**Kick-off: three-axis wafer robot**

Builders of wafer process and inspection machines want a small robot to drop into their tables. We will supply it: a flange-mounted robot that turns, lifts and reaches, delivered without its blade. We expect to build 200 a year. It is a middle-priced product: precision comes first, but the volume won't carry heavy tooling. We turn and mill in house; suppliers cover castings, mouldings, sheet work, gear cutting, grinding, coating and circuit boards.

**Handling**
- Wafers of 100 to 150 mm. Payload 0.5 kg with the blade; the wafer's centre is 175 mm from the blade mount's.
- The blade mount moves on a straight radius and keeps its heading. It reaches at least 170 mm to either side of the turning axis, within 1 s.
- Drawn in, without the blade, the moving parts stay within 150 mm of that axis.
- Every heading of a full 360° turn, at 360°/s.
- Lift for 25 cassette slots at 6.35 mm (SEMI E1), plus 6 mm for picking, at 200 mm/s. At its lowest, the blade's seat is at most 110 mm above the table.
- At power loss the lift sinks less than 1 mm.

**Fitting in**
- The body passes a 210 mm opening and hangs at most 300 mm below the table top. Three M6 bolts on a 264 mm circle hold it; it is levelled from above.
- Mass at most 15 kg.
- Blade pattern: four M2.5 on a 30 mm circle, two 2 mm pins 20 mm apart.
- The customer's cabinet supplies 24 V motor drives of 3 A peak, and 24 V and 5 V for controls, through a 15-pole power plug and a 44-pole signal plug, and vacuum at 0.8 bar below atmosphere. The robot must report a held wafer.

**Surroundings**
- Clean room at atmospheric pressure, inside an interlocked enclosure.
- Less than 1 megohm from blade mount to earth.
- No finger reaches a drive through openings in the casing.

The designer's answer:

## What the wafer asks of the machine

At full reach the payload hangs 189 + 175 = 364 mm from the turning axis. That is 0.5 kg × 9.81 × 0.364 m = 1.8 N m of tilt, or about 2.4 N m with the links. Shoulder, column, lift guides and main bearing all carry it.

Turning at 360°/s, the wafer sees 6.28² × 0.175 = 6.9 m/s² outward, so vacuum must hold it. The cassette needs 24 × 6.35 + 6 = 158.4 mm of lift.

## Reaching out without sweeping wide

| Question | Chosen | Alternative | Why it loses |
|---|---|---|---|
| Reach | two equal folding links, 101.6 mm | single-stage radial slide | its track must extend to about 170 mm, and always sweeps beyond the 150 mm allowed |
| Elbow and wrist drive | belts from fixed pulleys | a motor at the elbow | a unit like the shoulder's is 89 mm long; hung below the link, it lifts the arm past the 110 mm limit |
| Order of axes | the turret carries the lift | the lift carries the turning drive | the screw lifts another motor, ring and pulley |
| Lift | ball screw, 5 mm lead | belt on a 24-tooth pulley | 42 N × 9.5 mm = 0.40 N m to hold; the screw needs 0.03 |
| Turning harness | clock spring | slip ring | needs a rotary vacuum joint too, and its contacts wear |

Folded, the elbow end reaches 101.6 + 29 = 131 mm from the axis.

A 70-tooth pulley stands still on the column, and its belt turns a 35-tooth elbow hub back through twice the shoulder's angle. A 24-tooth pulley fixed on the elbow post turns the 48-tooth wrist pulley forward through half the elbow's angle. With equal links, the wrist runs on a straight radius and keeps its heading. Slots in both fixed pulleys trim path and heading. A 3 mm pin through wrist and link times the belts.

## Three axes, three motors

**Turning.** Two belt stages give 45/17 × 114/15 = 20.1:1. The inertia is about 0.035 kg m² (estimate), so reaching 6.28 rad/s in 0.15 s takes 1.5 N m. The axis gives 1.8 N m rated and 3 N m peak. One 7.6:1 stage would ask 0.24 N m of the motor continuously instead of 0.09. One crossed-roller ring, 80 × 96 × 8, takes thrust and tilt, and the harness passes through it.

**Lift.** About 4.3 kg rises (estimate), which is 42 N against 100 N rated and 170 N peak. At 200 mm/s the screw turns at 40 rev/s, and 100 N × 0.2 m/s = 20 W from a 50 W motor. At power loss a spring-applied brake of 0.3 N m on that motor holds the 0.03 N m that the load puts on the screw. Two 9 mm rails guide the carriage on four preloaded blocks. The screw's foot is free, and its nut floats until tightened, so the rails alone guide.

**Reach.** With the arm folded, the wrist moves 0.203 m per radian of shoulder. Accelerating 0.5 kg at 3 m/s² takes 0.5 × 3 × 0.203 = 0.3 N m. The 50:1 strain-wave drive gives 1 N m rated and 1.5 peak, which leaves room for links, rotor and friction. At 140°/s, 68° takes 0.49 s plus acceleration.

## A hard stop after more than a full turn

A 5 mm fixed stop and a 6 mm pin on a 76.5 mm radius would take up 11 mm of the circle, leaving 352°. Instead the stop is a dog that swings 20° to either side, and the axis works through ±185°. An inductive switch shows on which side the dog lies, and so which way to home.

## Getting wires and vacuum to the wrist

Three flat cables on edge and a 2 mm hose lie in a closed 116 mm chamber under the main bearing. They wind between 2.8 and 3.8 turns. They climb a channel to a junction board; a rolling loop of 11.5 mm radius then feeds the carriage. Only the hose goes on through the hollow shaft and joints to the wrist. From manifold to wrist it is in four lengths, joined by unions.

A valve and a vacuum switch share a manifold. The 0.5 mm orifice between them throttles more than the hose, so the switch can tell an open blade from a held wafer.

## Pieces and how they are made

At 200 a year, bar, tube and plate need only jigs, where castings need patterns or dies and machined seats as well.

| Pieces | Material | Process | What it asks of the shape |
|---|---|---|---|
| Flange, top plate, base plate, cover | aluminium 6061-T6 | turning, milling | round steps; most holes from the two faces |
| Shell | 6061-T6 tube | boring, drilling | plain cylinder, 202 mm outside, 2 mm wall |
| Carriage, head plate, links, covers | 6061-T6 | milling | pocket corners to suit cutters |
| Column | stainless 304 | turning, grinding, polishing | one outside diameter, 64 mm |
| Shafts, posts, wrist disc | stainless 303 | turning | threads and journals without coating |
| Large and arm pulleys | 6061-T6 | turning, hobbing | free run-out for the hob |
| Channel, guard, flags, reflector | aluminium sheet; the R flag is milled | laser, bending | flat blanks |
| Grommets, cable pads | NBR | laser | flat sheet |

Motors, reducer, screw, rails, bearings, belts, small pulleys, valve and most sensors are bought. The arm's joints run on matched angular-contact pairs. At shoulder and elbow, spacer and sleeve are ground to one length to keep the preload.

## Hanging it in the table

The shell leaves 4 mm all round in the 210 mm opening. Under each mounting hole sits a hollow levelling screw, and the M6 bolt passes through it. The pull therefore goes straight into the table and doesn't bend the flange. Four 12 mm posts hang the chassis from the flange.

## Building it and getting back in

The base comes first, with bearing, coil and turning drive; then turret, lift, head plate, shoulder, flange and arm. The shell goes on last. For service it slides down over the bottom cover, which stays on and keeps the coil shut in. Three belts are awkward to change: the lift's belt needs the arm and top plate off, the second turning belt needs the turret's harness unplugged and the turret lifted as well, and the inner arm belt needs both links off.

## Check against the brief

| Target | Verdict |
|---|---|
| 170 mm reach, both sides | met: 203.2 × sin 67.5° = 188 mm on the shorter side |
| Straight path, constant heading | met by the ratios; belt error to be tested |
| Full reach in 1 s | to be tested; about 0.65 s calculated |
| 150 mm radius when folded | met: 131 mm |
| 360° at 360°/s | range met, 370°; speed to be tested |
| 25 slots and 6 mm | met: 161 mm, leaving 8.6 mm for picking |
| 200 mm/s lift | to be tested; the power suffices |
| Blade seat at most 110 mm up | met: 96 mm |
| Sinks under 1 mm | at rest, to be tested: estimate 0.3 mm; missed when sinking at full speed: 200 mm/s × about 20 ms until the brake closes = 4 mm; this goes to the buyer, see the end |
| 210 mm opening, 300 mm depth | met: 202 and 262 mm |
| Bolts, levelling, blade pattern, plugs | met: three holes on 264 mm; 7 mm key from above; four M2.5 on 30 mm, two 2 mm pin holes 20 mm apart; 15 and 44 poles |
| 0.5 kg payload | the drives have the torque; sag at the wafer, and whether the wrist bearings carry 0.5 × 9.81 × 0.175 = 0.86 N m, are to be worked out |
| 3 A peak per motor | to be checked on the data sheet: turning peaks at 3 N m / 20.1 = 0.15 N m, so its motor must give 0.05 N m per ampere |
| 15 kg | about 13 kg estimated; to be weighed |
| Held-wafer signal | to be tested |
| Under 1 megohm | to be tested on each robot; bare joints and conductive grease carry the path |
| Finger safety | to be tested; vents are 10 mm, and a guard all but closes the three within 20 mm of the first belt |
| Middle price | not costed; to be done before release |

Weak spots that stay open:
- **Lift guides.** The blocks stand only 31 mm apart, so play there grows about 12 times at the wafer (364/31). There is depth left for longer rails if tests ask for them.
- **Posts.** At peak turning torque they sway about 0.05 mm, which is 0.2 mm at the extended wafer.
- **Cleanliness.** The column passes the top plate with a 1.25 mm gap and no bellows. Particles must be measured, against a class that the buyer has yet to name; if there are too many, the body needs an exhaust, since a bellows wouldn't fold into the 8 mm left under the arm at the foot of the stroke.
- **Arm.** Elbow and wrist have no encoders, so belt stretch goes unseen. Its error at the wafer has to be calculated.
- **Pinching.** The arm can pinch against the top plate at the foot of the stroke. The interlocked enclosure has to cover this; the buyer must be asked whether it also does while the arm is being taught.

## To do next

1. Before release, ask the buyer whether the 1 mm at power loss holds in motion too. If it does, lowering must slow to well under 1 mm / 20 ms = 50 mm/s, which misses the 200 mm/s asked of the lift. The model doesn't have this slower lowering yet.

design.py (build123d, millimetres) builds the pieces and their assembly, and ends with product, the parts list, where each made piece names the folder of its shop programs. Its other words: bodies: what moves as one, the first standing still; joins: how the copies of a body hold; joints: a tree, each at 0 in the pose drawn; stops: copies that meet at the end of a range; couples: gears, screws, belts and cables; followers: pushed along until they touch; cables: drawn only; order: each copy with the way it comes from, and how far; show: about six seconds of the product at work; stands: false if it is held, hung or bolted down; mounted: what a wall, door or bench holds; pushed: stays until it is moved on; yearly: how many are made in a year; spec: the ratings, loads, sizes and flows of such a product; aside: pushed off its place meanwhile; drives: what moves each axis; tools: tool points with their payload; unit: two parts of one bought reducer or screw; tolerances: datums, sizes and fits that matter, by piece. Part 1 of 4:

FILE: design.py
"""Three-axis (theta, Z, R) flange-mounted wafer robot, arm folded, no blade fitted."""
import math
from collections import namedtuple

from build123d import *


def polar(r, angle):
    return r * math.cos(math.radians(angle)), r * math.sin(math.radians(angle))


def ring(r, count, start=0):
    return [polar(r, start + 360 * k / count) for k in range(count)]


def paired(*points):
    """Each point and its mirror image in x."""
    return [(side * x, y) for x, y in points for side in (1, -1)]


def moved(points, by):
    return [(x + by[0], y + by[1]) for x, y in points]


def turned_by(points, angle, by=(0, 0)):
    return moved([tuple((Rot(0, 0, angle) * Pos(x, y)).position)[:2] for x, y in points], by)


# ---- Standard sizes
PITCH = {2: 0.4, 2.5: 0.45, 3: 0.5, 4: 0.7, 5: 0.8, 6: 1, 8: 1.25}
CLEARANCE = {2: 2.2, 2.5: 2.7, 3: 3.4, 4: 4.5, 6: 6.6}
COUNTERBORE = {2: 4.1, 2.5: 4.8, 3: 6, 4: 8, 6: 11}
CAP_HEAD = {2: 3.8, 2.5: 4.5, 3: 5.5, 4: 7, 6: 10}  # ISO 4762
SOCKET = {2: 1.5, 2.5: 2, 3: 2.5, 4: 3, 6: 5}
SUNK_HEAD = 2.24  # ISO 10642, times the thread
G18 = (9.73, 0.907)  # G1/8 to ISO 228: major diameter, pitch
PILOT_PLAY, LEAD_IN = 0.04, 0.4
HOUSING_FIT, SHAFT_FIT = 0.01, 0.005  # interference of the countershaft's pressed bearing rings
PAIR_FIT = 0.013  # interference that holds elbow hub and wrist pulley on their matched pairs, at the middle of the seats' limits
SLIP = 0.01  # a clamped ring slides on its journal (g6)
PRESSED_SEAT, CLAMPED_SEAT, JOURNAL = (-0.02, -0.006), (0, 0.016), (-0.019, -0.005)  # limits from the nominal size, for the arm's pairs
NIP, PAIR_NIP = 0.2, 0.6  # it stands proud by more than its width can be under size: 0.12 for one ring, 0.5 for a matched pair
PAIR_GAP = PAIR_NIP + 0.5  # the least running gap under what a matched pair carries
DOWEL_FIT = 0.02  # reamed under size where a dowel is pressed in, over size where it locates
B688, RA8008 = (8, 16, 5), (80, 96, 8)  # deep-groove bearing, crossed-roller ring
B719_8, B71801, B71802, B71805 = (8, 19, 6), (12, 21, 5), (15, 24, 5), (25, 37, 7)  # angular contact, in pairs that are ground to preload when clamped back to back
Belt = namedtuple("Belt", "name pitch cord back tooth root tip gap")  # cords over the pulley's tips; a tooth's height and its two widths; depth of the pulley's gap
T2_5, AT3 = Belt("T2.5", 2.5, 0.25, 0.6, 0.7, 1.5, 1, 1.3), Belt("AT3", 3, 0.2, 0.8, 1.1, 2.5, 1.5, 1.9)  # T2.5 to DIN 7721
TIE_W, TIE_T, TIE_HOLE = 2.5, 0.8, 3.4
CLIP_D, CLIP_T, CLIP_W, CLIP_ARM = 3.5, 0.5, 5, 5.5  # P-clip
DRIVE_CLIP_D, DRIVE_CLIP_ARM = 6, 7  # takes the three flat leads of the Z drive, of which the encoder's is 5.8 wide
CLIP_Z, DRIVE_CLIP_Z = CLIP_D / 2 + CLIP_T, DRIVE_CLIP_D / 2 + CLIP_T
RIBBON_CLIP, RIBBON_CLIP_ARM = (8, 3.1, 7), 8  # opening and length of a clip for three flat cables
HOSE_D, POWER_RIBBON, SIGNAL_RIBBON, RIBBON_W = 2, 1.1, 1, 7.7  # high-flex flat cables, those for signals screened: their thicknesses, and the width of the widest
LIMIT_LEAD, WIRE_D, SENSOR_LEAD_D, LEAD_D = 0.7, 1.2, 1.5, 2.5
UNION_L, LOCK_WASHER_T = 14, 0.5

# ---- Body
BODY_D, SHELL_WALL, SHELL_Z, FLANGE_Z = 202, 2, 8, 262
SPIGOT_D = BODY_D - 2 * SHELL_WALL - 0.4
VENT_D, VENT_MOUTH, VENT_COUNT, VENT_Z = 10, 10.8, 14, 45.5  # the mouth breaks the edge by 0.4, and by 0.25 where the shell curves away
SHELL_SCREW_ANGLES, SHELL_SCREW_Z = (30, 150), 7
LABEL_ANGLE, LABEL_Z, LABEL_H = 38, 88, 138
COVER_D, COVER_FLOOR = SPIGOT_D, 2  # the shell slides off over the cover, which keeps the coil shut in
COVER_SCREWS = [polar(92, a) for a in (15, 160, 245, 295)]
FLANGE_D, FLANGE_T, FLANGE_BORE, FLANGE_SPIGOT = 280, 10, 167, 4
MOUNT_HOLES, MOUNT_HOLE_D, MOUNT_MOUTH = ring(132, 3, 90), 9, 9.6  # for M6 hold-down bolts with washers
JACK_THREAD, JACK_L, JACK_PROUD, JACK_KEY = (12, 1), 6, 1, 7.05  # a hollow levelling screw under each hole, at the middle of its travel
TOP_D, TOP_T, TOP_SEAT, TOP_BORE = 238, 16, 1, 66.5
TOP_RECESS, BELT_RECESS = 8, (150, 13)
TOP_Z = FLANGE_Z + FLANGE_T - TOP_SEAT
TOP_SCREWS, LIFTING_HOLES = ring(110, 3, 60), ring(110, 3)
INNER_TOP_SCREWS = paired(polar(96, 25), polar(96, -50))
TOP_SCREW_SUNK = 6.2
PLATE_RADII, PLATE_T, PLATE_END = (66, 100), 0.5, ((43.5, -52), (54, -80))
PLATE_SCREWS = paired((46, -66.5))

# ---- Chassis
BASE_T = 14
DECK_Z = SHELL_Z + BASE_T
POSTS, POST_D, POST_SEAT = ring(91, 4, 45), 12, 2
POST_L = FLANGE_Z - FLANGE_SPIGOT - DECK_Z + 2 * POST_SEAT
PLUG_Y, PLUG_WELL, PLUG_FLOOR = 70, (102, 18), 1.5
DB44, DA15 = (-21.5, 47.04, 39), (29, 33.32, 25.3)  # D-sub to IEC 60807, the 44 poles in a DB shell: place in x, screw spacing, shell length
CABLE_SLOT_AT, CABLE_SLOT, GROMMET_T = (-68, 40), (18, 26, 6), 6
# The theta harness is a clock spring: three ribbons on edge and the hose, in a closed round chamber, from a way in its wall to a drum on the turret.
# It has room for 2.7 to 3.9 turns, and the axis needs 2.8 to 3.8.
COIL_D, COIL_RECESS, LINER_T, DRUM_D = 116, 3, 0.5, 50
COIL_START, COIL_SWEEP, COIL_WAY_R, COIL_WAY_W, COIL_WAY_L = 195, 1185, 53.5, 8, 60
COIL_Z = (COVER_FLOOR + LINER_T + SHELL_Z + COIL_RECESS) / 2
LANES, BAND_T = {"Z signal": -2.1, "R signal": -1.1, "power": -0.05, "hose": 1.55}, 5.2  # face to face, from the middle of the harness outward
EARTH_AT = (0, -80)
MANIFOLD_AT, MANIFOLD = (-78, -8), (24, 46, 16)
MANIFOLD_SCREWS, INLET_Y, VALVE_PORTS, SWITCH_Y, GALLERY_Z = paired((8.5, 3)), -13, (-10, -5), 14, 8
VALVE_SCREWS, ORIFICE_D = [(3.5, 0), (-3.5, -19)], 0.5
INLET_AT = (MANIFOLD_AT[0], MANIFOLD_AT[1] + INLET_Y)
BOARD_T, BOARD_LIFT = 1.6, 6
INTERCONNECT_SCREWS = paired((30, 88))
HOME_ANGLE, BRACKET_R, SHEET_T = 242, 61.5 + BOARD_T, 2
BRACKET_SCREWS = [(10, 7), (10, -7)]
SENSOR_BOARD, SENSOR_SCREWS = (26, 12), paired((10, 0))
# The fixed leads are held outside the turret's sweep, which is 58.3 in radius below the Z motor
RIBBON_HEADING, RIBBON_RUN, RIBBON_PILLAR_H = 222, 43, (18, 25)  # the ribbons run straight through two clips, on a pillar on the board and one on the deck
RIBBON_PILLAR_AT = turned_by([(RIBBON_RUN, 2 * RIBBON_CLIP_ARM)], RIBBON_HEADING, INTERCONNECT_SCREWS[1])[0]
HOME_CLIPS = [(*turned_by([(BRACKET_R - 1, -18)], HOME_ANGLE)[0], HOME_ANGLE), (-78, -37, 270)]  # on the deck: x, y and the way to the screw
BUNDLE_CLIP = (-92, 20, 0)
DECK_CLIP_SCREWS = [moved([polar(CLIP_ARM, angle)], (x, y))[0] for x, y, angle in (BUNDLE_CLIP, *HOME_CLIPS)]
DOG_TIE, MOTOR_TIE, VALVE_TIE = (LEAD_D, 7.25), (5.4, 7.9), (CLIP_D, 7.75)  # a bundle's diameter, and its middle from its post's
DOG_TIE_Z, MOTOR_TIE_Z, VALVE_TIE_Z = (190, 150), (110, 95), 38
# The guard stands in a rebate of the base plate, and closes the three vents that lie within 20 of the first theta belt
GUARD_R, GUARD_T, GUARD_H, GUARD_LAP, GUARD_START, GUARD_SWEEP = 97.2, 1.5, 45, 10, -40, 58
GUARD_SCREW_ANGLES = [GUARD_SWEEP / 2 + 21 * k for k in (-1, 0, 1)]

# ---- Theta axis
THETA_RANGE = 185
BEARING_Z = DECK_Z - RA8008[2]
CLAMP_T, OUTER_CLAMP_SCREWS, INNER_CLAMP_SCREWS = 3, ring(52, 6), ring(36, 6, 30)
THETA_TEETH, PINION_TEETH, WHEEL_TEETH, MOTOR_TEETH = 114, 15, 45, 17  # AT3 on the turret, T2.5 at the motor
THETA_PULLEY_H, THETA_FACE, THETA_BELT_W = 23, 11, 10
TURRET_Z = BEARING_Z + THETA_PULLEY_H
COUNTERSHAFT_AT, THETA_MOTOR_AT = (73.5, -23.9), (74.5, 24.8)
PILLARS, PILLAR_H = [(68, 48), (68, -51), (91.5, 7.5)], 40
MOTOR_PLATE_Z, MOTOR_PLATE_T, MOTOR_PLATE_RADII, BOSS_H = DECK_Z + PILLAR_H, 5, (59.5, 96.5), 20
MOTOR_D, MOTOR_L, MOTOR_PILOT, MOTOR_SCREWS, BRAKE_L, ENCODER_L = 38, 60, 13, ring(14, 3), 22, 15
MOTOR_SHAFT_L, TENSION_TRAVEL = 23, 2
STAGE_1_Z, STAGE_2_Z = 50.5, TURRET_Z - THETA_FACE / 2
# At either flank the dog's nose lies on the pin's circle, so that the returning pin pushes it from the side
DOG_PIVOT, DOG_L, DOG_BOSS, DOG_NOSE, DOG_T, DOG_SWING, DOG_RECESS = (114, 0), 41, 3.5, 2.5, 4, 20, 4.3
STOP_PIN_AT, STOP_PIN_D = (-76.5, 0), 6
DOG_SENSOR_AT, DOG_SENSOR_THREAD, DOG_SENSOR_L, DOG_SENSOR_GAP = moved([polar(23, 180 + DOG_SWING)], DOG_PIVOT)[0], (5, 0.5), 25, 0.5

# ---- Turret and Z axis
Z_STROKE, SCREW_LEAD = (-70, 91), 5  # serves 25 slots at the 6.35 pitch of a 200 mm cassette (SEMI E1), with 8.6 left for the pick move
Z_TRIP, Z_RUN_OUT = 1, 6  # beyond each end of the stroke: to the limit sensor, and to the bumper
Z_RANGE = (Z_STROKE[0] - Z_RUN_OUT, Z_STROKE[1] + Z_RUN_OUT)
TURRET_D, TURRET_T, TURRET_FLAT = 115, 10, 53
TURRET_SCREWS = paired(polar(44.5, 50), polar(44.5, -35))
REFLECTOR_ANGLE, REFLECTOR_R, REFLECTOR_SCREWS = 45, 55, paired((5, 0))  # seen from theta -172 to -154, and nowhere else between the stops
LOWER_BUMPERS, UPPER_BUMPERS, BUMPER_H = paired((42, -11)), paired((16, 44)), 3
CARRIAGE_T, CARRIAGE_H = 21, 32  # its body, which runs between the bumpers, and its round boss, which rises into the head plate
UPRIGHT_Z = TURRET_Z + TURRET_T
UPRIGHT_L = Z_RANGE[1] - Z_RANGE[0] + CARRIAGE_T + 2 * BUMPER_H
CARRIAGE_Z = UPRIGHT_Z + BUMPER_H - Z_RANGE[0]
HEAD_Z, HEAD_T, HEAD_R, HEAD_BORE = UPRIGHT_Z + UPRIGHT_L, 14, 68, 66
HEAD_WINDOW, HEAD_WINDOW_Y = (116, 31, 4.2), -4  # the rails and the carriage's wings rise through it
RAIL_X, RAIL_Y, RAIL_L, RAIL_LIFT = 45, 3, 235, 1
RAIL_HOLES = [20 * k for k in range(-5, 6)]
UPRIGHT_W, UPRIGHT_DEPTH, TONGUE_T = 16, 20, 8
FOOT_SCREWS, FOOT_DOWEL, HEAD_SCREWS, HEAD_DOWEL = [(0, 5), (0, 15)], (5, 10), paired((5, 14.5)), (0, 14.5)  # from the rail's middle
BLOCK_L, BLOCK_H, BLOCK_SCREWS, BLOCK_Z = 28.9, 10, paired((7.5, 5), (7.5, -5)), (13.5, 44.5)  # MGN9C, tapped M3 x 3; two on each rail, 1 short of its ends at the bumpers
WING_T, WING_H, WING_X = 7.5, 56, (33.5, 55.5)
LIMIT_FLAG, LIMIT_FLAG_AT, LIMIT_FLAG_SCREWS = (15, 12), (-27.5, 28.5, 7), [(0, 3), (0, -3)]
LIMIT_SCREWS, LIMIT_EAR_T, LIMIT_BACK = paired((5, 0)), 2, -4
LIMIT_X, LIMIT_Z = 5, [CARRIAGE_Z + LIMIT_FLAG_AT[2] + end + way * (Z_TRIP + LIMIT_FLAG[1] / 2) for end, way in zip(Z_STROKE, (-1, 1))]
SCREW_AT, Z_MOTOR_AT, Z_MOTOR_SUNK, Z_TEETH = (0, 44), (42.5, 44), 9, 24
NUT_D, NUT_L, NUT_FLANGE_H, NUT_FLOAT, NUT_SCREWS, CAP_SCREWS = 22, 30, 8, 0.6, paired((16, 0)), paired((15, 0))
NUT_NOTCH = (45, 31.5, 6)  # in the turret base, for the nut's flange at the foot of the stroke: width, inner edge, depth
Z_BELT_Z, BEARING_CAP_T = HEAD_Z + HEAD_T + 14.5, 4
LEAD_X, LEAD_CLIP_Y, LIMIT_CLIP_Z = 62, (-24, 17), 150  # the leads of the Z axis are clipped under the head plate and behind the left upright
CHANNEL_W, CHANNEL_DEPTH, CHANNEL_LAP, CHANNEL_SCREW_X = 36, 16, 9, 7
CHANNEL_SCREW_Z = (-TURRET_T / 2, UPRIGHT_L + TURRET_T / 2)
CHANNEL_WINDOW = (126, 22, 28)  # height of its middle, width, length
HARNESS_TIE, HARNESS_TIE_Y, HARNESS_TIE_Z = (9, SHEET_T + BAND_T), 12.2, (30, 95)  # round the channel's right flange
LOOP_X = {"R motor": -7.3, "R encoder": -2.5, "R sensor": 1.85, "hose": 5.4}  # side by side in the rolling loop
# At each end of the loop a bar presses the three leads with a rubber pad, which they sink into by 0.4 to 0.5; the hose has a groove of its own
LOOP_BAR_W, LOOP_BAR_T, PAD_X, PAD_W, PAD_T, PAD_RECESS, HOSE_GROOVE = 8, 5, -2.95, 12, 2, (12.5, 2.6), (2.1, 1.9)
LOOP_BAR_L, LOOP_BAR_Z, LOOP_BAR_SCREWS, CARRIAGE_FRONT = 36, 14.5, paired((13.5, 0)), 29  # on the carriage
LOOP_CLAMP_L, LOOP_CLAMP_Z, LOOP_CLAMP_SCREWS = 27.6, 105, paired((11.5, 0))  # in the channel
JUNCTION_Z, JUNCTION_BOARD, JUNCTION_SCREWS = UPRIGHT_Z + 172, (52, 54), paired((6, 23), (6, -23))

# ---- Column
COLUMN_D, COLUMN_BORE, COLLAR_Z, COLLAR_H = 64, 52, 359, 5
ARM_ANGLE, FOLD = 110.5, 0.5
COLLAR_SCREWS, COLUMN_SCREWS = ring(28.7, 6, ARM_ANGLE - 90), ring(29, 4, 45)

# ---- R drive
R_RANGE, R_RATIO = 68, 50
CUP_Z, CUP_FLANGE, CUP_H, CUP_WEB, CARRIAGE_BORE = CARRIAGE_Z + CARRIAGE_H, 4, 21, 4, 48
COLUMN_Z, CUP_TOP = CUP_Z + CUP_FLANGE, CUP_Z + CUP_H
GEARHEAD_D, GEARHEAD_L, GEARHEAD_PILOT, GEARHEAD_SCREWS, R_MOTOR_L = 33, 26, 16, ring(13, 3, 90), 48
FLAG_ANGLE, FLAG_SECTOR, R_SENSOR_R = 45, 90, 14.5
R_STOP_R, R_STOP_SWING, R_STOP_SUNK, R_STOP_SLOT = 29, R_RANGE + 2.5, 7, (3.6, 2.5 + PAIR_GAP)
R_STOP_AT = polar(R_STOP_R, ARM_ANGLE)
CUP_CABLE_HOLE = (0, -19.5)
# Each clamp hub holds about 6 N m on the 8 shaft, with its 12.9 screw at 2 N m: four times the axis's peak
COUPLING_Z, COUPLING_D, COUPLING_L, COUPLING_HUB, COUPLING_ANGLE = CUP_TOP + 14, 25, 32, 10.5, 225
COUPLING_SCREW_AT, COUPLING_SCREW_Z, KEY_HOLE_D = (3.5, 8.8), (4.2, COUPLING_L - 4.2), 6
COLLAR_NECK, COLLAR_SPIGOT, SHOULDER_SPAN = 16.5, 25, 38.5
SHOULDER_SCREW_R, SHAFT_SCREWS, SHAFT_DOWEL = 21.8, ring(12, 4, 45), (-12, 0)
SHOULDER_SCREWS = ring(SHOULDER_SCREW_R, 4, ARM_ANGLE + 45)
SHAFT_L, SHAFT_BORE, HOSE_PORT_Z = 171.5, 8, -150

# ---- Arm
LINK_L = 101.6
INNER_Z, INNER_H, INNER_COVER_T, INNER_ENDS, RING_T = 370, 24, 4.5, (36, 29), 4.5
OUTER_Z, OUTER_H, OUTER_COVER_T, OUTER_ENDS, CAP_T = 403.5, 19, 3, (21, 24), 3
HUB_D, DISC_D, DISC_TOP, BLADE_SCREWS = 32, 37, 427, ring(15, 4, 45)
TIMING_R, TIMING_PIN_D, TIMING_PLUG_SUNK = 15, 3, 0.4
# Inside the links
FLOOR_T, INNER_WALL, OUTER_POCKET, WEB, WEB_END, WEB_R = 3.5, 6.5, (17, 20.5), (16.5, 20.5), 4, 18
SHOULDER_TEETH, ELBOW_TEETH, POST_TEETH, WRIST_TEETH = 70, 35, 24, 48
ARM_BELT_W, IDLER_D, IDLER_H, IDLER_LIFT, ECCENTRIC = 6, 16, 8.5, 3, 1
ARM_BELT_Z = FLOOR_T + IDLER_LIFT + IDLER_H / 2
INNER_IDLER, OUTER_IDLER, IDLER_PLUG = (52, 12), (50, -0.7), (14, 16, 1)  # the plug's hole, and its recess
INNER_UNION, OUTER_UNION = (64, -6), (62, 13)
RING_SCREWS = [polar(32.7, a) for a in (80, 147, 213, 280)]
INNER_COVER_SCREWS = [(-32.7, 0), (LINK_L + 25.7, 0), (12, 32), (12, -32), (80, 27.3), (80, -27.3)]
OUTER_COVER_SCREWS = [(-17.8, 0), (30, 18.7), (30, -18.7), (70, 19.9), (70, -19.9)]
POST_FOOT_D, POST_FOOT_Z, POST_SCREWS, POST_H = 26, 3, ring(9.8, 3), 32.5
HUB_Z, HUB_H, HUB_SEAT, HUB_SCREWS, HUB_DOWEL = 7.5, 27, 1, ring(13.25, 4, 45), (0, 13.25)
POST_PULLEY_H, POST_SCREW_R = 14, 4.2
POST_PULLEY_SCREWS = ring(POST_SCREW_R, 3, 60)
WRIST_PILOT, WRIST_CAP_SCREWS, WRIST_BEARING_Z, WRIST_PULLEY_H = 24, ring(17.5, 4, 45), 7, 11.5
BLADE_DOWELS, DISC_SCREWS, DISC_DOWEL = paired((10, 0)), ring(15, 4, 22.5), (0, -15)


def clocking(first, second, turn):
    """The angle of a fixed pulley at which its belt's straight run meshes with the second pulley, turned by turn."""
    lean = math.asin((second - first) * T2_5.pitch / (2 * math.pi * LINK_L))
    normal = -90 - math.degrees(lean)
    teeth = LINK_L * math.cos(lean) / T2_5.pitch + second * (turn - normal) / 360
    return normal + 360 * teeth / first


SHOULDER_CLOCK = round((clocking(SHOULDER_TEETH, ELBOW_TEETH, 180) + ARM_ANGLE + FOLD) % (360 / SHOULDER_TEETH), 1)
POST_CLOCK = 180 + round(clocking(POST_TEETH, WRIST_TEETH, 0) % (360 / POST_TEETH), 1)

DOWN, UP = (Align.CENTER, Align.CENTER, Align.MAX), (Align.CENTER, Align.CENTER, Align.MIN)


# ---- Places on faces: z points out of the metal
def on(z, points=((0, 0),)):
    return [Pos(x, y, z) for x, y in points]


def under(z, points=((0, 0),)):
    return [Pos(x, y, z) * Rot(180, 0, 0) for x, y in points]


def radial(r, angle, z):
    return Rot(0, 0, angle) * Pos(r, 0, z) * Rot(0, 90, 0)


def front(x, y, z):
    return Pos(x, y, z) * Rot(90, 0, 0)


# ---- Features
def outline(profile):
    """(radius, z) corners of a profile given as (diameter, z) or (diameter, z, chamfer)."""
    corners, out = [Vector(p[0] / 2, p[1]) for p in profile], []
    for k, (p, here) in enumerate(zip(profile, corners)):
        neighbours = corners[k - 1], corners[(k + 1) % len(corners)]
        out += [here + (n - here).normalized() * p[2] for n in neighbours] if len(p) > 2 else [here]
    return [(round(p.X, 4), round(p.Y, 4)) for p in out]


def section(profile):
    with BuildSketch(Plane.XZ, mode=Mode.PRIVATE) as sketch:
        Polygon(*outline(profile), align=None)
    return sketch.sketch


def tube(bore, outside, length, edge=0.2):
    return [(bore, 0, edge), (outside, 0, edge), (outside, length, edge), (bore, length, edge)]


def drilled(d, depth):
    Cylinder(d / 2, depth, align=DOWN, mode=Mode.SUBTRACT)


def blind(d, depth, point=140):
    """A drilled hole that ends in the drill's point."""
    drilled(d, depth)
    with Locations((0, 0, -depth)):
        Cone(0, d / 2, d / 2 / math.tan(math.radians(point / 2)), align=DOWN, mode=Mode.SUBTRACT)


def mouth(d, wide):
    Cone(d / 2, wide / 2, (wide - d) / 2, align=DOWN, mode=Mode.SUBTRACT)


def seat(d, depth):
    drilled(d, depth)
    mouth(d, d + 2 * LEAD_IN)


def tapped(m, depth, pitch=None):
    pitch = pitch or PITCH[m]
    drilled(m, depth)
    blind(round(20 * (m - pitch)) / 20, depth + 2 * pitch)


def counterbored(m, depth, sunk):
    drilled(CLEARANCE[m], depth)
    drilled(COUNTERBORE[m], sunk)


def countersunk(m, depth):
    drilled(CLEARANCE[m], depth)
    mouth(CLEARANCE[m], SUNK_HEAD * m)


def slots(places, travel, width, z, depth):
    """Short slots that lie square to the radius, for screws about which a piece is turned."""
    with BuildSketch(Plane.XY.offset(z), mode=Mode.PRIVATE) as sketch:
        for x, y in places:
            with Locations((x, y)):
                SlotCenterToCenter(travel, width, rotation=math.degrees(math.atan2(y, x)) + 90)
    extrude(sketch.sketch, amount=-depth, dir=(0, 0, 1), mode=Mode.SUBTRACT)


def tip_d(teeth, belt=T2_5):
    return round(teeth * belt.pitch / math.pi - 2 * belt.cord, 2)


def grooves(teeth, z, belt=T2_5):
    """All that lies outside the teeth of a timing pulley. The gaps have no backlash: they are the belt's own tooth, relieved under its tip."""
    r, lean = tip_d(teeth, belt) / 2, (belt.root - belt.tip) / 2 / belt.tooth
    flank = [(0.1, belt.root / 2 + 0.1 * lean), (-belt.tooth, belt.tip / 2), (-belt.gap, 0.3)]
    gap = [Vector(r + x, -y, z) for x, y in flank] + [Vector(r + x, y, z) for x, y in flank[::-1]]
    rim = Wire.make_polygon([p.rotate(Axis.Z, 360 * k / teeth) for k in range(teeth) for p in gap])
    return Face(Wire.make_circle(r + 2, Plane.XY.offset(z)), [rim])


def lobes(first, second, z=0):
    """Two circles (x, y, r) and the tangents between them."""
    (x0, y0, r0), (x1, y1, r1) = first, second
    along = math.degrees(math.atan2(y1 - y0, x1 - x0))
    spread = math.degrees(math.acos((r0 - r1) / math.hypot(x1 - x0, y1 - y0)))
    at = lambda c, a: Vector(c[:2]) + Vector(polar(c[2], along + a))
    with BuildSketch(Plane.XY.offset(z), mode=Mode.PRIVATE) as sketch:
        with BuildLine():
            ThreePointArc(at(first, spread), at(first, 180), at(first, -spread))
            Line(at(first, -spread), at(second, -spread))
            ThreePointArc(at(second, -spread), at(second, 0), at(second, spread))
            Line(at(second, spread), at(first, spread))
        make_face()
    return sketch.sketch


def link_shape(ends, z=0):
    return lobes((0, 0, ends[0]), (LINK_L, 0, ends[1]), z)


def near(sketch, points):
    return [sketch.vertices().sort_by_distance((x, y, 0))[0] for x, y in points]


# ---- Body
COVER_PROFILE = [(0, 0), (COVER_D, 0, 0.5), (COVER_D, SHELL_Z), (COIL_D, SHELL_Z), (COIL_D, COVER_FLOOR), (0, COVER_FLOOR)]
coil_entry = Rot(0, 0, COIL_START) * Pos(COIL_WAY_R, -COIL_WAY_L)


def coil_chamber(z):
    """The round chamber and the way into it, two thirds in the cover and one third in the base plate."""
    with BuildSketch(Plane.XY.offset(z), mode=Mode.PRIVATE) as sketch:
        Circle(COIL_D / 2)
        with Locations(coil_entry * Pos(0, COIL_WAY_L / 2)):
            SlotCenterToCenter(COIL_WAY_L + RIBBON_W, COIL_WAY_W, rotation=90)
        fillet(near(sketch, [polar(COIL_D / 2, COIL_START - 30)]), 2)
    return sketch.sketch


def make_bottom_cover():
    with BuildPart() as part:
        revolve(section(COVER_PROFILE))
        extrude(coil_chamber(COVER_FLOOR), amount=SHELL_Z, dir=(0, 0, 1), mode=Mode.SUBTRACT)
        with BuildSketch():  # windows for the plugs, the vacuum line and the earth wire
            with Locations((0, PLUG_Y)):
                RectangleRounded(*PLUG_WELL, 5)
            with Locations(INLET_AT, EARTH_AT):
                Circle(9)
        extrude(amount=SHELL_Z, mode=Mode.SUBTRACT)
        with Locations(*under(0, COVER_SCREWS)):
            countersunk(4, SHELL_Z)
    return part.part


def make_coil_liner():
    """The harness slides on it."""
    with BuildPart() as part:
        Cylinder(COIL_D / 2 - 0.5, LINER_T, align=UP)
    return part.part


SHELL_PROFILE = tube(BODY_D - 2 * SHELL_WALL, BODY_D, FLANGE_Z - SHELL_Z, 0.3)
VENT_ANGLES = [-90 + 360 * k / VENT_COUNT for k in range(VENT_COUNT)]


def make_shell():
    with BuildPart() as part:
        revolve(section(SHELL_PROFILE))
        with Locations(*[radial(BODY_D / 2 + 0.5, a, VENT_Z - SHELL_Z) for a in VENT_ANGLES]):
            drilled(VENT_D, 2 * SHELL_WALL)
            mouth(VENT_D, VENT_MOUTH + 1)
        with Locations(*[radial(BODY_D / 2 + 0.5, a, SHELL_SCREW_Z) for a in SHELL_SCREW_ANGLES]):
            drilled(CLEARANCE[2.5], 2 * SHELL_WALL)
            mouth(CLEARANCE[2.5], 2.5 * SUNK_HEAD + 1)
    return part.part


def make_label():
    with BuildPart() as part:
        revolve(section([(BODY_D, 0), (BODY_D + 0.4, 0), (BODY_D + 0.4, LABEL_H), (BODY_D, LABEL_H)]), revolution_arc=LABEL_ANGLE)
    return part.part


FLANGE_PROFILE = [(FLANGE_BORE, -FLANGE_SPIGOT, 0.5), (SPIGOT_D, -FLANGE_SPIGOT, 0.8), (SPIGOT_D, 0), (FLANGE_D, 0, 0.4), (FLANGE_D, FLANGE_T, 0.6),
                  (TOP_D + 0.1, FLANGE_T, 0.3), (TOP_D + 0.1, FLANGE_T - TOP_SEAT), (FLANGE_BORE, FLANGE_T - TOP_SEAT, 0.5)]


def make_flange():
    seat_z = FLANGE_T - TOP_SEAT
    with BuildPart() as part:
        revolve(section(FLANGE_PROFILE))
        with Locations(*on(FLANGE_T, MOUNT_HOLES)):
            drilled(MOUNT_HOLE_D, FLANGE_T)
            mouth(MOUNT_HOLE_D, MOUNT_MOUTH)
        with Locations(*under(0, MOUNT_HOLES)):  # for the levelling screws
            tapped(JACK_THREAD[0], JACK_L + 0.5, JACK_THREAD[1])
        with Locations(*on(seat_z, TOP_SCREWS)):
            drilled(6, seat_z)
        with Locations(*on(seat_z, INNER_TOP_SCREWS)):
            tapped(4, 8)
        with Locations(*on(seat_z, POSTS)):
            counterbored(6, seat_z + FLANGE_SPIGOT, 6.5)
        with Locations(*under(-FLANGE_SPIGOT, POSTS)):
            seat(POST_D + 0.1, POST_SEAT)
        with BuildSketch(Plane.XY.offset(seat_z)):  # the stop dog swings between the flanks of this recess
            ends = [Vector(DOG_PIVOT) + Vector(polar(DOG_L, 180 + side * DOG_SWING)) for side in (1, -1)]
            for end in ends:
                add(lobes((*DOG_PIVOT, DOG_BOSS + 0.3), (end.X, end.Y, DOG_NOSE + 0.3)))
            Polygon(DOG_PIVOT, *[(end.X, end.Y) for end in ends[::-1]], align=None)
        extrude(amount=-DOG_RECESS, mode=Mode.SUBTRACT)
        with Locations(*on(seat_z - DOG_RECESS, [DOG_PIVOT])):
            drilled(3 - DOWEL_FIT, seat_z - DOG_RECESS)
        with Locations(*on(seat_z - DOG_RECESS, [DOG_SENSOR_AT])):
            drilled(DOG_SENSOR_THREAD[0], seat_z + FLANGE_SPIGOT)
    return part.part


JACK_PROFILE = [(7, 0), (JACK_THREAD[0], 0, 0.6), (JACK_THREAD[0], JACK_L, 0.6), (7, JACK_L)]


def make_levelling_screw():
    """Set from above with a 7 mm key. The hold-down bolt then passes through it, so that its pull doesn't bend the flange."""
    with BuildPart() as part:
        revolve(section(JACK_PROFILE))
        with BuildSketch():
            RegularPolygon(JACK_KEY / 2, 6, major_radius=False)
        extrude(amount=JACK_L, mode=Mode.SUBTRACT)
    return part.part


TOP_PROFILE = [(FLANGE_BORE - 3, 0, 0.5), (TOP_D, 0, 0.4), (TOP_D, TOP_T, 1.2), (TOP_BORE, TOP_T, 0.5), (TOP_BORE, BELT_RECESS[1], 0.5), BELT_RECESS,
               (BELT_RECESS[0], TOP_RECESS), (FLANGE_BORE - 3, TOP_RECESS)]


def make_top_plate():
    with BuildPart() as part:
        revolve(section(TOP_PROFILE))
        with Locations(*on(TOP_T, TOP_SCREWS)):
            counterbored(6, TOP_T, TOP_SCREW_SUNK)
            mouth(COUNTERBORE[6], 12)
        with Locations(*on(TOP_T, INNER_TOP_SCREWS)):
            counterbored(4, TOP_T, TOP_SCREW_SUNK)
            mouth(COUNTERBORE[4], 8.8)
        with Locations(*on(TOP_T, LIFTING_HOLES)):
            tapped(5, 10)
        with Locations(*on(TOP_T, PLATE_SCREWS)):
            tapped(2, 5)
    return part.part


def make_data_plate():
    inner, outer = Vector(PLATE_END[0]), Vector(PLATE_END[1])
    ends = [inner + (outer - inner) * k for k in (-0.5, 2)]
    with BuildPart() as part:
        with BuildSketch() as sketch:
            Circle(PLATE_RADII[1])
            Circle(PLATE_RADII[0], mode=Mode.SUBTRACT)
            Polygon(*[(-p.X, p.Y) for p in ends], *[(p.X, p.Y) for p in ends[::-1]], align=None, mode=Mode.INTERSECT)
            fillet(sketch.vertices(), 4)
            with Locations(*PLATE_SCREWS):
                Circle(CLEARANCE[2] / 2, mode=Mode.SUBTRACT)
        extrude(amount=PLATE_T)
    return part.part


# ---- Chassis
BASE_PROFILE = [(91, COIL_RECESS, LEAD_IN), (COIL_D, COIL_RECESS), (COIL_D, 0), (SPIGOT_D, 0, 0.8), (SPIGOT_D, BASE_T, 0.5), (115, BASE_T), (115, BASE_T - NIP),
                (RA8008[1], BASE_T - NIP, LEAD_IN), (RA8008[1], BASE_T - RA8008[2]), (91, BASE_T - RA8008[2])]
JACK_SCREWS = [(x + side * span / 2, PLUG_Y) for x, span, _ in (DB44, DA15) for side in (1, -1)]
GUARD_HOLES = [radial(GUARD_R, GUARD_START + a, BASE_T - GUARD_LAP / 2) for a in GUARD_SCREW_ANGLES]


def make_base_plate():
    with BuildPart() as part:
        revolve(section(BASE_PROFILE))
        extrude(coil_chamber(0), amount=COIL_RECESS, dir=(0, 0, 1), mode=Mode.SUBTRACT)
        with BuildSketch():
            with Locations((0, PLUG_Y)):
                RectangleRounded(*PLUG_WELL, 5)
        extrude(amount=BASE_T - PLUG_FLOOR, mode=Mode.SUBTRACT)
        with BuildSketch():
            for x, _, length in (DB44, DA15):
                with Locations((x, PLUG_Y)):
                    RectangleRounded(length + 1.5, 10, 2.5)
            with Locations(CABLE_SLOT_AT):
                RectangleRounded(*CABLE_SLOT)
            with Locations(INLET_AT):
                Circle(9)
        extrude(amount=BASE_T, mode=Mode.SUBTRACT)
        with Locations(*on(BASE_T, JACK_SCREWS)):
            drilled(CLEARANCE[3], PLUG_FLOOR)
        with Locations(*on(BASE_T, POSTS)):
            seat(POST_D + 0.1, POST_SEAT)
        with Locations(*under(0, POSTS)):
            counterbored(6, BASE_T, 6.5)
        bracket = turned_by(moved(BRACKET_SCREWS, (BRACKET_R, 0)), HOME_ANGLE)
        with Locations(*on(BASE_T, OUTER_CLAMP_SCREWS + INTERCONNECT_SCREWS + [RIBBON_PILLAR_AT] + bracket + moved(MANIFOLD_SCREWS, MANIFOLD_AT))):
            tapped(3, 8)
        with Locations(*on(BASE_T, DECK_CLIP_SCREWS)):
            tapped(2, 4.2)
        with BuildSketch(Plane.XY.offset(BASE_T)):  # rebate for the belt guard
            SlotArc(Edge.make_circle(GUARD_R + 4.2, start_angle=GUARD_START, end_angle=GUARD_START + GUARD_SWEEP), 2 * 4.2)
        extrude(amount=-GUARD_LAP, mode=Mode.SUBTRACT)
        with Locations(*GUARD_HOLES):
            tapped(2, 5.2)
        with Locations(*on(BASE_T, PILLARS)):
            tapped(4, 9)
        with Locations(*under(0, COVER_SCREWS + [EARTH_AT])):
            tapped(4, 9.5)
        with Locations(*[radial(SPIGOT_D / 2, a, SHELL_SCREW_Z) for a in SHELL_SCREW_ANGLES]):
            tapped(2.5, 7)
    return part.part


GUARD_SCREWS = [radial(GUARD_R + GUARD_T, a, GUARD_LAP / 2) for a in GUARD_SCREW_ANGLES]


def make_belt_guard():
    """Keeps a finger in a vent from the belt. With the shell off, it unscrews from outside."""
    with BuildPart() as part:
        revolve(section([(2 * GUARD_R, 0), (2 * (GUARD_R + GUARD_T), 0), (2 * (GUARD_R + GUARD_T), GUARD_H), (2 * GUARD_R, GUARD_H)]), revolution_arc=GUARD_SWEEP)
        with Locations(*GUARD_SCREWS):
            countersunk(2, 2 * GUARD_T)
    return part.part


def make_grommet():
    """Slit to take the harness. Pressed into the base plate, it holds the fixed end of the coil."""
    width, length, radius = CABLE_SLOT
    with BuildPart() as part:
        with BuildSketch():
            RectangleRounded(width + 0.8, length + 0.8, radius + 0.4)
            with Locations(Pos(-Vector(CABLE_SLOT_AT)) * coil_entry):
                RectangleRounded(BAND_T, RIBBON_W + 0.6, 0.5, mode=Mode.SUBTRACT)
                Rectangle(0.6, length, align=(Align.CENTER, Align.MAX), mode=Mode.SUBTRACT)
        extrude(amount=GROMMET_T)
    return part.part


POST_PROFILE = [(0, 0), (POST_D, 0, 0.5), (POST_D, POST_L, 0.5), (0, POST_L)]


def make_post():
    with BuildPart() as part:
        revolve(section(POST_PROFILE))
        with Locations(*on(POST_L), *under(0)):
            tapped(6, 14)
    return part.part


def make_manifold():
    """Vacuum goes from the inlet up to the valve, and from the valve through an orifice and along the gallery to switch and hose.
    The orifice throttles more than the hose, so that the switch tells an open blade from a held wafer."""
    width, length, height = MANIFOLD
    with BuildPart() as part:
        with BuildSketch():
            RectangleRounded(width, length, 2)
        extrude(amount=height)
        with Locations(*under(0, [(0, INLET_Y)])):
            tapped(G18[0], 8, G18[1])
        with Locations(*on(height, [(0, y) for y in VALVE_PORTS])):
            blind(1.8, height - GALLERY_Z)
        with Locations(*on(height, [(0, VALVE_PORTS[1])])):
            tapped(3, 4.3)
        with Locations(*on(height, [(0, SWITCH_Y)])):
            tapped(5, 6.5)
        with Locations(*on(height, VALVE_SCREWS)):
            tapped(2, 4.8)
        with Locations(*on(height, MANIFOLD_SCREWS)):
            drilled(CLEARANCE[3], height)
        with Locations(Pos(0, length / 2, GALLERY_Z) * Rot(-90, 0, 0)):
            drilled(3, 4.5)
            blind(2.5, length / 2 - VALVE_PORTS[1] + 1, 118)
    return part.part


BRACKET = (15, 26, 26)  # foot, width, height
BRACKET_SENSOR_Z = TURRET_Z + TURRET_T / 2 - DECK_Z - 3


def make_sensor_bracket():
    foot, width, height = BRACKET
    with BuildPart() as part:
        with BuildSketch(Plane.XZ) as sketch:
            Polygon((0, 0), (foot, 0), (foot, SHEET_T), (SHEET_T, SHEET_T), (SHEET_T, height), (0, height), align=None)
            fillet(near(sketch, [(0, 0)]), 2 * SHEET_T)
            fillet(near(sketch, [(SHEET_T, SHEET_T)]), SHEET_T)
        extrude(amount=width / 2, both=True)
        with Locations(*on(SHEET_T, BRACKET_SCREWS)):
            drilled(CLEARANCE[3], SHEET_T)
        with Locations(*[Pos(0, y, BRACKET_SENSOR_Z) * Rot(0, -90, 0) for y, _ in SENSOR_SCREWS]):
            drilled(2, SHEET_T)
    return part.part


# ---- Theta axis
OUTER_CLAMP_PROFILE = tube(91, 114, CLAMP_T, 0.3)
DRUM_H, DRUM_SLOT = BEARING_Z - COVER_FLOOR - LINER_T - 0.5, (16, 8)
COIL_END_R = (DRUM_D + DRUM_SLOT[1]) / 2 + 0.3
INNER_CLAMP_PROFILE = [(DRUM_D - 4, 0, 0.3), (85, 0), (85, 0.5), (89, 0.5, 0.3), (89, CLAMP_T, 0.3), (DRUM_D, CLAMP_T), (DRUM_D, DRUM_H, 0.5), (DRUM_D - 4, DRUM_H, 0.3)]


def make_outer_clamp():
    with BuildPart() as part:
        revolve(section(OUTER_CLAMP_PROFILE))
        with Locations(*on(CLAMP_T, OUTER_CLAMP_SCREWS)):
            countersunk(3, CLAMP_T)
    return part.part


def make_inner_clamp():
    """Fitted drum down, it is the lid and hub of the coil. The harness leaves by the slot."""
    with BuildPart() as part:
        revolve(section(INNER_CLAMP_PROFILE))
        slots([polar(COIL_END_R, -COIL_START - COIL_SWEEP)], DRUM_SLOT[0] - DRUM_SLOT[1], DRUM_SLOT[1], CLAMP_T, CLAMP_T)
        with Locations(*on(CLAMP_T, INNER_CLAMP_SCREWS)):
            countersunk(3, CLAMP_T)
    return part.part


def make_drum_grommet():
    """Slit to take the harness. Pressed into the inner clamp, it holds the turning end of the coil."""
    with BuildPart() as part:
        with BuildSketch():
            SlotOverall(DRUM_SLOT[0] + 0.5, DRUM_SLOT[1] + 0.5, rotation=90)
            RectangleRounded(BAND_T, RIBBON_W + 0.6, 0.5, mode=Mode.SUBTRACT)
            Rectangle(0.6, DRUM_SLOT[0], align=(Align.CENTER, Align.MIN), mode=Mode.SUBTRACT)
        extrude(amount=CLAMP_T)
    return part.part


THETA_PULLEY_PROFILE = [(65, NIP, 0.5), (RA8008[0] - SLIP, NIP, LEAD_IN), (RA8008[0] - SLIP, RA8008[2]), (85, RA8008[2]), (85, THETA_PULLEY_H - THETA_FACE),
                        (tip_d(THETA_TEETH, AT3), THETA_PULLEY_H - THETA_FACE), (tip_d(THETA_TEETH, AT3), THETA_PULLEY_H), (80, THETA_PULLEY_H, LEAD_IN), (80, 19), (65, 10)]


def make_theta_pulley():
    with BuildPart() as part:
        revolve(section(THETA_PULLEY_PROFILE))
        extrude(grooves(THETA_TEETH, THETA_PULLEY_H, AT3), amount=-THETA_FACE, dir=(0, 0, 1), mode=Mode.SUBTRACT)
        with Locations(*on(THETA_PULLEY_H, TURRET_SCREWS)):
            tapped(4, 8)
        with Locations(*under(NIP, INNER_CLAMP_SCREWS)):
            tapped(3, 6)
    return part.part


def make_motor_plate():
    """It swings about the first pillar to tension the second belt. The motor slides along the shell to tension the first."""
    pivot, along = Vector(PILLARS[0]), math.degrees(math.atan2(*THETA_MOTOR_AT[::-1])) + 90
    with BuildPart() as part:
        with BuildSketch() as sketch:
            Circle(MOTOR_PLATE_RADII[1])
            Circle(MOTOR_PLATE_RADII[0], mode=Mode.SUBTRACT)
            Polygon((58, -57), (100, -57), (100, 54), (58, 54), align=None, mode=Mode.INTERSECT)
            fillet(sketch.vertices().filter_by(lambda v: abs(v.Y) > 50), 3)
            with Locations(pivot):
                Circle(CLEARANCE[4] / 2, mode=Mode.SUBTRACT)
            for pillar in PILLARS[1:]:
                arm = Vector(pillar) - pivot
                with Locations(pillar):
                    SlotCenterToCenter(TENSION_TRAVEL, CLEARANCE[4], rotation=math.degrees(math.atan2(arm.Y, arm.X)) + 90, mode=Mode.SUBTRACT)
            with Locations(THETA_MOTOR_AT):
                SlotCenterToCenter(TENSION_TRAVEL, MOTOR_PILOT + 0.2, rotation=along, mode=Mode.SUBTRACT)
                with Locations(*MOTOR_SCREWS):
                    SlotCenterToCenter(TENSION_TRAVEL, CLEARANCE[3], rotation=along, mode=Mode.SUBTRACT)
        extrude(amount=MOTOR_PLATE_T)
        with Locations(*on(0, [COUNTERSHAFT_AT])):
            Cylinder(12, BOSS_H, align=UP)
        with Locations(*on(BOSS_H, [COUNTERSHAFT_AT])):
            seat(B688[1] - HOUSING_FIT, BOSS_H - 1)
            drilled(B688[1] - 2.5, BOSS_H)
    return part.part


COUNTERSHAFT_L = MOTOR_PLATE_Z + BOSS_H - STAGE_2_Z + 6.5
COUNTERSHAFT_PROFILE = [(0, -COUNTERSHAFT_L), (B688[0] - SLIP, -COUNTERSHAFT_L, LEAD_IN), (B688[0] - SLIP, -BOSS_H - 0.3), (B688[0] + SHAFT_FIT, 0.7 - BOSS_H),
                        (B688[0] + SHAFT_FIT, 0), (10.5, 0), (10.5, 2, 0.3), (0, 2)]
COUNTERSHAFT_FLAT, FLAT_DEPTH = (-COUNTERSHAFT_L + 12, -BOSS_H - 0.5), 0.5


def make_countershaft():
    with BuildPart() as part:
        revolve(section(COUNTERSHAFT_PROFILE))
        with Locations((B688[0] / 2 - FLAT_DEPTH, 0, COUNTERSHAFT_FLAT[0])):
            Box(2, B688[0], COUNTERSHAFT_FLAT[1] - COUNTERSHAFT_FLAT[0], align=(Align.MIN, Align.CENTER, Align.MIN), mode=Mode.SUBTRACT)
    return part.part


def spacer_profile(bearing, span):
    """Stands between the outer rings of two bearings that measure span over both."""
    bore, outside, width = bearing
    return tube(round(outside - 0.3 * (outside - bore), 1), outside - 0.1, span - 2 * width)


COUNTERSHAFT_SPACER, SHOULDER_SPACER, ELBOW_SPACER = spacer_profile(B688, BOSS_H - 1), spacer_profile(B71805, SHOULDER_SPAN), spacer_profile(B71801, HUB_H - HUB_SEAT)
# Each sleeve is ground to length together with its spacer, so that the pair of bearings keeps its preload
SHOULDER_SLEEVE = tube(B71805[0] + 0.1, 28.5, SHOULDER_SPAN - 2 * B71805[2])
ELBOW_SLEEVE = tube(B71801[0] + 0.1, 14.5, HUB_H - HUB_SEAT - 2 * B71801[2])


def make_countershaft_spacer():
    with BuildPart() as part:
        revolve(section(COUNTERSHAFT_SPACER))
    return part.part


def make_stop_dog():
    with BuildPart() as part:
        extrude(lobes((0, 0, DOG_BOSS), (-DOG_L, 0, DOG_NOSE)), amount=DOG_T, dir=(0, 0, 1))
        with Locations(*on(DOG_T)):
            drilled(3.05, DOG_T)
    return part.part


# ---- Turret
TURRET_PROFILE = [(50, -2, 0.5), (80 - PILOT_PLAY, -2, LEAD_IN), (80 - PILOT_PLAY, 0), (TURRET_D, 0, 0.3), (TURRET_D, TURRET_T, 0.3), (50, TURRET_T, 0.5)]
UPRIGHTS = paired((RAIL_X, RAIL_Y))
FOOT_HOLES, FOOT_DOWELS, HEAD_HOLES, HEAD_DOWELS = ([p for at in UPRIGHTS for p in moved(points, at)] for points in (FOOT_SCREWS, [FOOT_DOWEL], HEAD_SCREWS, [HEAD_DOWEL]))
reflector_place = Rot(0, 0, REFLECTOR_ANGLE + 90) * front(0, -REFLECTOR_R, TURRET_T / 2)

def make_turret_base():
    with BuildPart() as part:
        revolve(section(TURRET_PROFILE))
        with BuildSketch(Plane.XY.offset(TURRET_T)):
            with Locations((0, -31)):  # way for the harness
                RectangleRounded(CHANNEL_W, 25, 4.5)
            with Locations((0, -TURRET_FLAT)):
                Rectangle(TURRET_D, 10, align=(Align.CENTER, Align.MAX))
            with PolarLocations(REFLECTOR_R, 1, REFLECTOR_ANGLE):
                Rectangle(10, TURRET_D, align=(Align.MIN, Align.CENTER))
        extrude(amount=-TURRET_T - 2, mode=Mode.SUBTRACT)
        with BuildSketch(Plane.XY.offset(TURRET_T)):
            with Locations((0, NUT_NOTCH[1])):
                RectangleRounded(NUT_NOTCH[0], TURRET_D / 2, 4.2, align=(Align.CENTER, Align.MIN))
        extrude(amount=-NUT_NOTCH[2], mode=Mode.SUBTRACT)
        with Locations(*on(TURRET_T, TURRET_SCREWS), *under(0, FOOT_HOLES)):
            counterbored(4, TURRET_T, 4.5)
        with Locations(*on(TURRET_T, FOOT_DOWELS)):
            drilled(3 - DOWEL_FIT, TURRET_T)
        with Locations(*[front(side * CHANNEL_SCREW_X, -TURRET_FLAT, TURRET_T / 2) for side in (1, -1)]):
            tapped(3, 7)
        with Locations(*[reflector_place * hole for hole in on(0, REFLECTOR_SCREWS)]):
            tapped(2, 4)
    return part.part


REFLECTOR = (18, 8, 2)


def make_reflector():
    with BuildPart() as part:
        with BuildSketch():
            RectangleRounded(*REFLECTOR[:2], 1)
        extrude(amount=REFLECTOR[2])
        with Locations(*on(REFLECTOR[2], REFLECTOR_SCREWS)):
            countersunk(2, REFLECTOR[2])
    return part.part


def make_upright():
    """One piece serves left and right. The ledge lines the rail up, and the tongue carries it on through the head plate."""
    half, rail_z = UPRIGHT_W / 2, RAIL_LIFT + RAIL_L / 2
    with BuildPart() as part:
        with BuildSketch():
            Polygon((-half, -1.2), (-4.5, -1.2), (-4.5, 0), (half, 0), (half, UPRIGHT_DEPTH), (-half, UPRIGHT_DEPTH), align=None)
        extrude(amount=RAIL_LIFT + RAIL_L)
        with Locations((0, TONGUE_T, UPRIGHT_L)):
            Box(UPRIGHT_W, UPRIGHT_DEPTH, RAIL_L, align=(Align.CENTER, Align.MIN, Align.MIN), mode=Mode.SUBTRACT)
        with Locations(*[front(0, 0, rail_z + z) for z in RAIL_HOLES]):
            tapped(3, 5.8)
        with Locations(*under(0, FOOT_SCREWS)):
            tapped(4, 10)
        with Locations(*on(UPRIGHT_L, HEAD_SCREWS)):
            tapped(3, 7.5)
        with Locations(*on(UPRIGHT_L, [HEAD_DOWEL]), *under(0, [FOOT_DOWEL])):
            blind(3 + DOWEL_FIT, 6)
        back = [(LIMIT_X, z + screw) for z in LIMIT_Z for screw, _ in LIMIT_SCREWS] + [(0, LIMIT_CLIP_Z)]
        with Locations(*[Pos(x, UPRIGHT_DEPTH, z - UPRIGHT_Z) * Rot(-90, 0, 0) for x, z in back]):
            tapped(2, 4.2)
    return part.part


def make_head_plate():
    with BuildPart() as part:
        with BuildSketch():
            add(lobes((0, 0, HEAD_R), (*Z_MOTOR_AT, 21)))
            add(lobes((0, 0, HEAD_R), (*STOP_PIN_AT, STOP_PIN_D)))
            with Locations((0, -TURRET_FLAT)):
                Rectangle(2 * HEAD_R, HEAD_R, align=(Align.CENTER, Align.MAX), mode=Mode.SUBTRACT)
            with Locations((0, HEAD_WINDOW_Y)):
                RectangleRounded(*HEAD_WINDOW, mode=Mode.SUBTRACT)
            with Locations(Z_MOTOR_AT):  # the motor slides to tension its belt
                SlotCenterToCenter(TENSION_TRAVEL, MOTOR_PILOT + 0.2, mode=Mode.SUBTRACT)
                with Locations(*MOTOR_SCREWS):
                    SlotCenterToCenter(TENSION_TRAVEL, CLEARANCE[3], mode=Mode.SUBTRACT)
        extrude(amount=HEAD_T)
        with BuildSketch():
            with Locations((Z_MOTOR_AT[0] - 20.5, Z_MOTOR_AT[1] - 20)):
                RectangleRounded(60, 60, 19, align=(Align.MIN, Align.MIN))
        extrude(amount=Z_MOTOR_SUNK, mode=Mode.SUBTRACT)
        with Locations(*on(HEAD_T)):
            seat(HEAD_BORE, HEAD_T)
        with Locations(*on(HEAD_T, [SCREW_AT])):
            seat(B719_8[1], 2 * B719_8[2] - PAIR_NIP)
            drilled(B719_8[1] - 3, HEAD_T)
        with Locations(*on(HEAD_T, moved(CAP_SCREWS, SCREW_AT))):
            tapped(3, 7)
        with Locations(*under(0, paired(*[(LEAD_X - CLIP_ARM, y) for y in LEAD_CLIP_Y]))):
            tapped(2, 4.2)
        with Locations(*on(HEAD_T, HEAD_HOLES)):
            drilled(CLEARANCE[3], HEAD_T)
        with Locations(*on(HEAD_T, HEAD_DOWELS)):
            drilled(3 - DOWEL_FIT, HEAD_T)
        with Locations(*on(HEAD_T, [STOP_PIN_AT])):
            drilled(STOP_PIN_D - DOWEL_FIT, HEAD_T)
        with Locations(*[front(side * CHANNEL_SCREW_X, -TURRET_FLAT, TURRET_T / 2) for side in (1, -1)]):
            tapped(3, 7)
    return part.part


def make_bearing_cap():
    with BuildPart() as part:
        with BuildSketch():
            RectangleRounded(42, 23, 6)
            Circle(8.2, mode=Mode.SUBTRACT)
        extrude(amount=BEARING_CAP_T)
        with Locations(*on(BEARING_CAP_T, CAP_SCREWS)):
            countersunk(3, BEARING_CAP_T)
    return part.part


CHANNEL_RELIEF = 1
HARNESS_TIE_HOLES = [Pos(CHANNEL_W / 2, HARNESS_TIE_Y - (HARNESS_TIE[0] + TIE_T) / 2, z) * Rot(0, 90, 0) for z in HARNESS_TIE_Z]
CHANNEL_CLIP_HOLE = front(LOOP_X["hose"] - CLIP_ARM, 0, JUNCTION_Z - UPRIGHT_Z)


def make_channel():
    """Guides the harness up the turret, and the rolling loop to the carriage."""
    half, web = CHANNEL_W / 2, CHANNEL_W - 4 * SHEET_T
    with BuildPart() as part:
        with BuildSketch(Plane.XY.offset(CHANNEL_RELIEF)) as sketch:
            Rectangle(CHANNEL_W, CHANNEL_DEPTH, align=(Align.CENTER, Align.MIN))
            fillet(near(sketch, paired((half, 0))), 2 * SHEET_T)
            with Locations((0, SHEET_T)):
                RectangleRounded(CHANNEL_W - 2 * SHEET_T, 2 * CHANNEL_DEPTH, SHEET_T, align=(Align.CENTER, Align.MIN), mode=Mode.SUBTRACT)
        extrude(amount=UPRIGHT_L - 2 * CHANNEL_RELIEF)
        with Locations((0, 0, -CHANNEL_LAP)):
            Box(web, SHEET_T, UPRIGHT_L + 2 * CHANNEL_LAP, align=(Align.CENTER, Align.MIN, Align.MIN))
        with BuildSketch(Plane.XZ):
            with Locations((0, CHANNEL_WINDOW[0])):
                RectangleRounded(*CHANNEL_WINDOW[1:], 3)
            with Locations(*paired(*[(CHANNEL_SCREW_X, z) for z in CHANNEL_SCREW_Z])):
                Circle(CLEARANCE[3] / 2)
            with Locations(*moved(JUNCTION_SCREWS, (0, JUNCTION_Z - UPRIGHT_Z))):
                Circle(2.1)
            with Locations(*moved(LOOP_CLAMP_SCREWS, (0, LOOP_CLAMP_Z))):
                Circle(CLEARANCE[2.5] / 2)
        extrude(amount=-SHEET_T, mode=Mode.SUBTRACT)
        with Locations(*HARNESS_TIE_HOLES):
            drilled(TIE_HOLE, SHEET_T)
        with Locations(CHANNEL_CLIP_HOLE):
            drilled(2, SHEET_T)
    return part.part


WING_Y = RAIL_Y - BLOCK_H
CARRIAGE_SCREWS = [(side * RAIL_X + x, block + z) for side in (1, -1) for block in BLOCK_Z for x, z in BLOCK_SCREWS]
COLUMN_SCREW_SUNK, LOOP_WAY_W = 18, 19
limit_flag_place, loop_bar_place = Pos(*LIMIT_FLAG_AT) * Rot(-90, 0, 0), front(0, -CARRIAGE_FRONT, LOOP_BAR_Z)


def make_carriage():
    """The wings stand up beside the column, to space the guide blocks. The nut floats in its bore until its screws are tightened."""
    nose, side, corner, root, wing = 26.5, 30.5, 8.2, RAIL_X - 10, WING_X[1]
    right = [(nose, -CARRIAGE_FRONT), (nose, WING_Y - WING_T), (wing, WING_Y - WING_T), (wing, WING_Y), (root, WING_Y), (side, 8), (side, 24), (20, 35), (20, 49), (8, 57)]
    left = [(-x, y) for x, y in (*right[:6], (side, LIMIT_FLAG_AT[1]), (20, LIMIT_FLAG_AT[1]), *right[8:])]  # with the seat of the limit flag
    with BuildPart() as part:
        with BuildSketch() as sketch:
            Polygon(*right, *left[::-1], align=None)
            fillet(near(sketch, paired(right[1]) + [right[7]]), corner)
            fillet(near(sketch, paired(right[0], *right[8:]) + [right[6]]), 4)
            fillet(near(sketch, [left[7]]), 4.2)
            with Locations(*paired((root, WING_Y + corner))):
                Circle(corner, mode=Mode.SUBTRACT)
        extrude(amount=CARRIAGE_H)
        with BuildSketch(Plane.XY.offset(CARRIAGE_T)) as step:  # all round the boss and the roots of the wings
            Circle(TURRET_D)
            Circle(COLUMN_D / 2, mode=Mode.SUBTRACT)
            with Locations((0, WING_Y - WING_T)):
                Rectangle(TURRET_D, 3 * WING_T, align=(Align.CENTER, Align.MIN), mode=Mode.SUBTRACT)
            fillet(near(step, paired(right[1])), corner)
        extrude(amount=CARRIAGE_H, mode=Mode.SUBTRACT)
        with Locations(*on(CARRIAGE_H, paired((sum(WING_X) / 2, WING_Y - WING_T / 2)))):
            Box(WING_X[1] - WING_X[0], WING_T, WING_H - CARRIAGE_H, align=UP)
        with Locations(*on(CARRIAGE_H)):
            seat(CARRIAGE_BORE, CARRIAGE_H)
        with Locations((0, -CARRIAGE_FRONT, CARRIAGE_T)):  # way for the rolling loop's leads
            Box(LOOP_WAY_W, CARRIAGE_FRONT, CARRIAGE_H, align=UP, mode=Mode.SUBTRACT)
        with Locations(*under(0, [SCREW_AT])):
            seat(NUT_D + NUT_FLOAT, CARRIAGE_T)
        with Locations(*under(0, moved(NUT_SCREWS, SCREW_AT))):
            tapped(4, 10)
        with Locations(*under(0, COLUMN_SCREWS)):
            counterbored(3, CARRIAGE_H, COLUMN_SCREW_SUNK)
        with Locations(*[front(x, WING_Y - WING_T, z) for x, z in CARRIAGE_SCREWS]):
            drilled(CLEARANCE[3], WING_T)
        with Locations(*[limit_flag_place * hole for hole in on(0, LIMIT_FLAG_SCREWS)]):
            tapped(2, 4.2)
        with Locations(*[loop_bar_place * hole for hole in on(0, LOOP_BAR_SCREWS)]):
            tapped(3, 5.8)
    return part.part


def make_limit_flag():
    """Beyond each end of the stroke it breaks the beam of a limit sensor, and keeps it broken up to the bumper."""
    with BuildPart() as part:
        with BuildSketch():
            with Locations((3, 0)):
                RectangleRounded(*LIMIT_FLAG, 1, align=(Align.MAX, Align.CENTER))
            with Locations(*LIMIT_FLAG_SCREWS):
                Circle(CLEARANCE[2] / 2, mode=Mode.SUBTRACT)
        extrude(amount=SHEET_T)
    return part.part
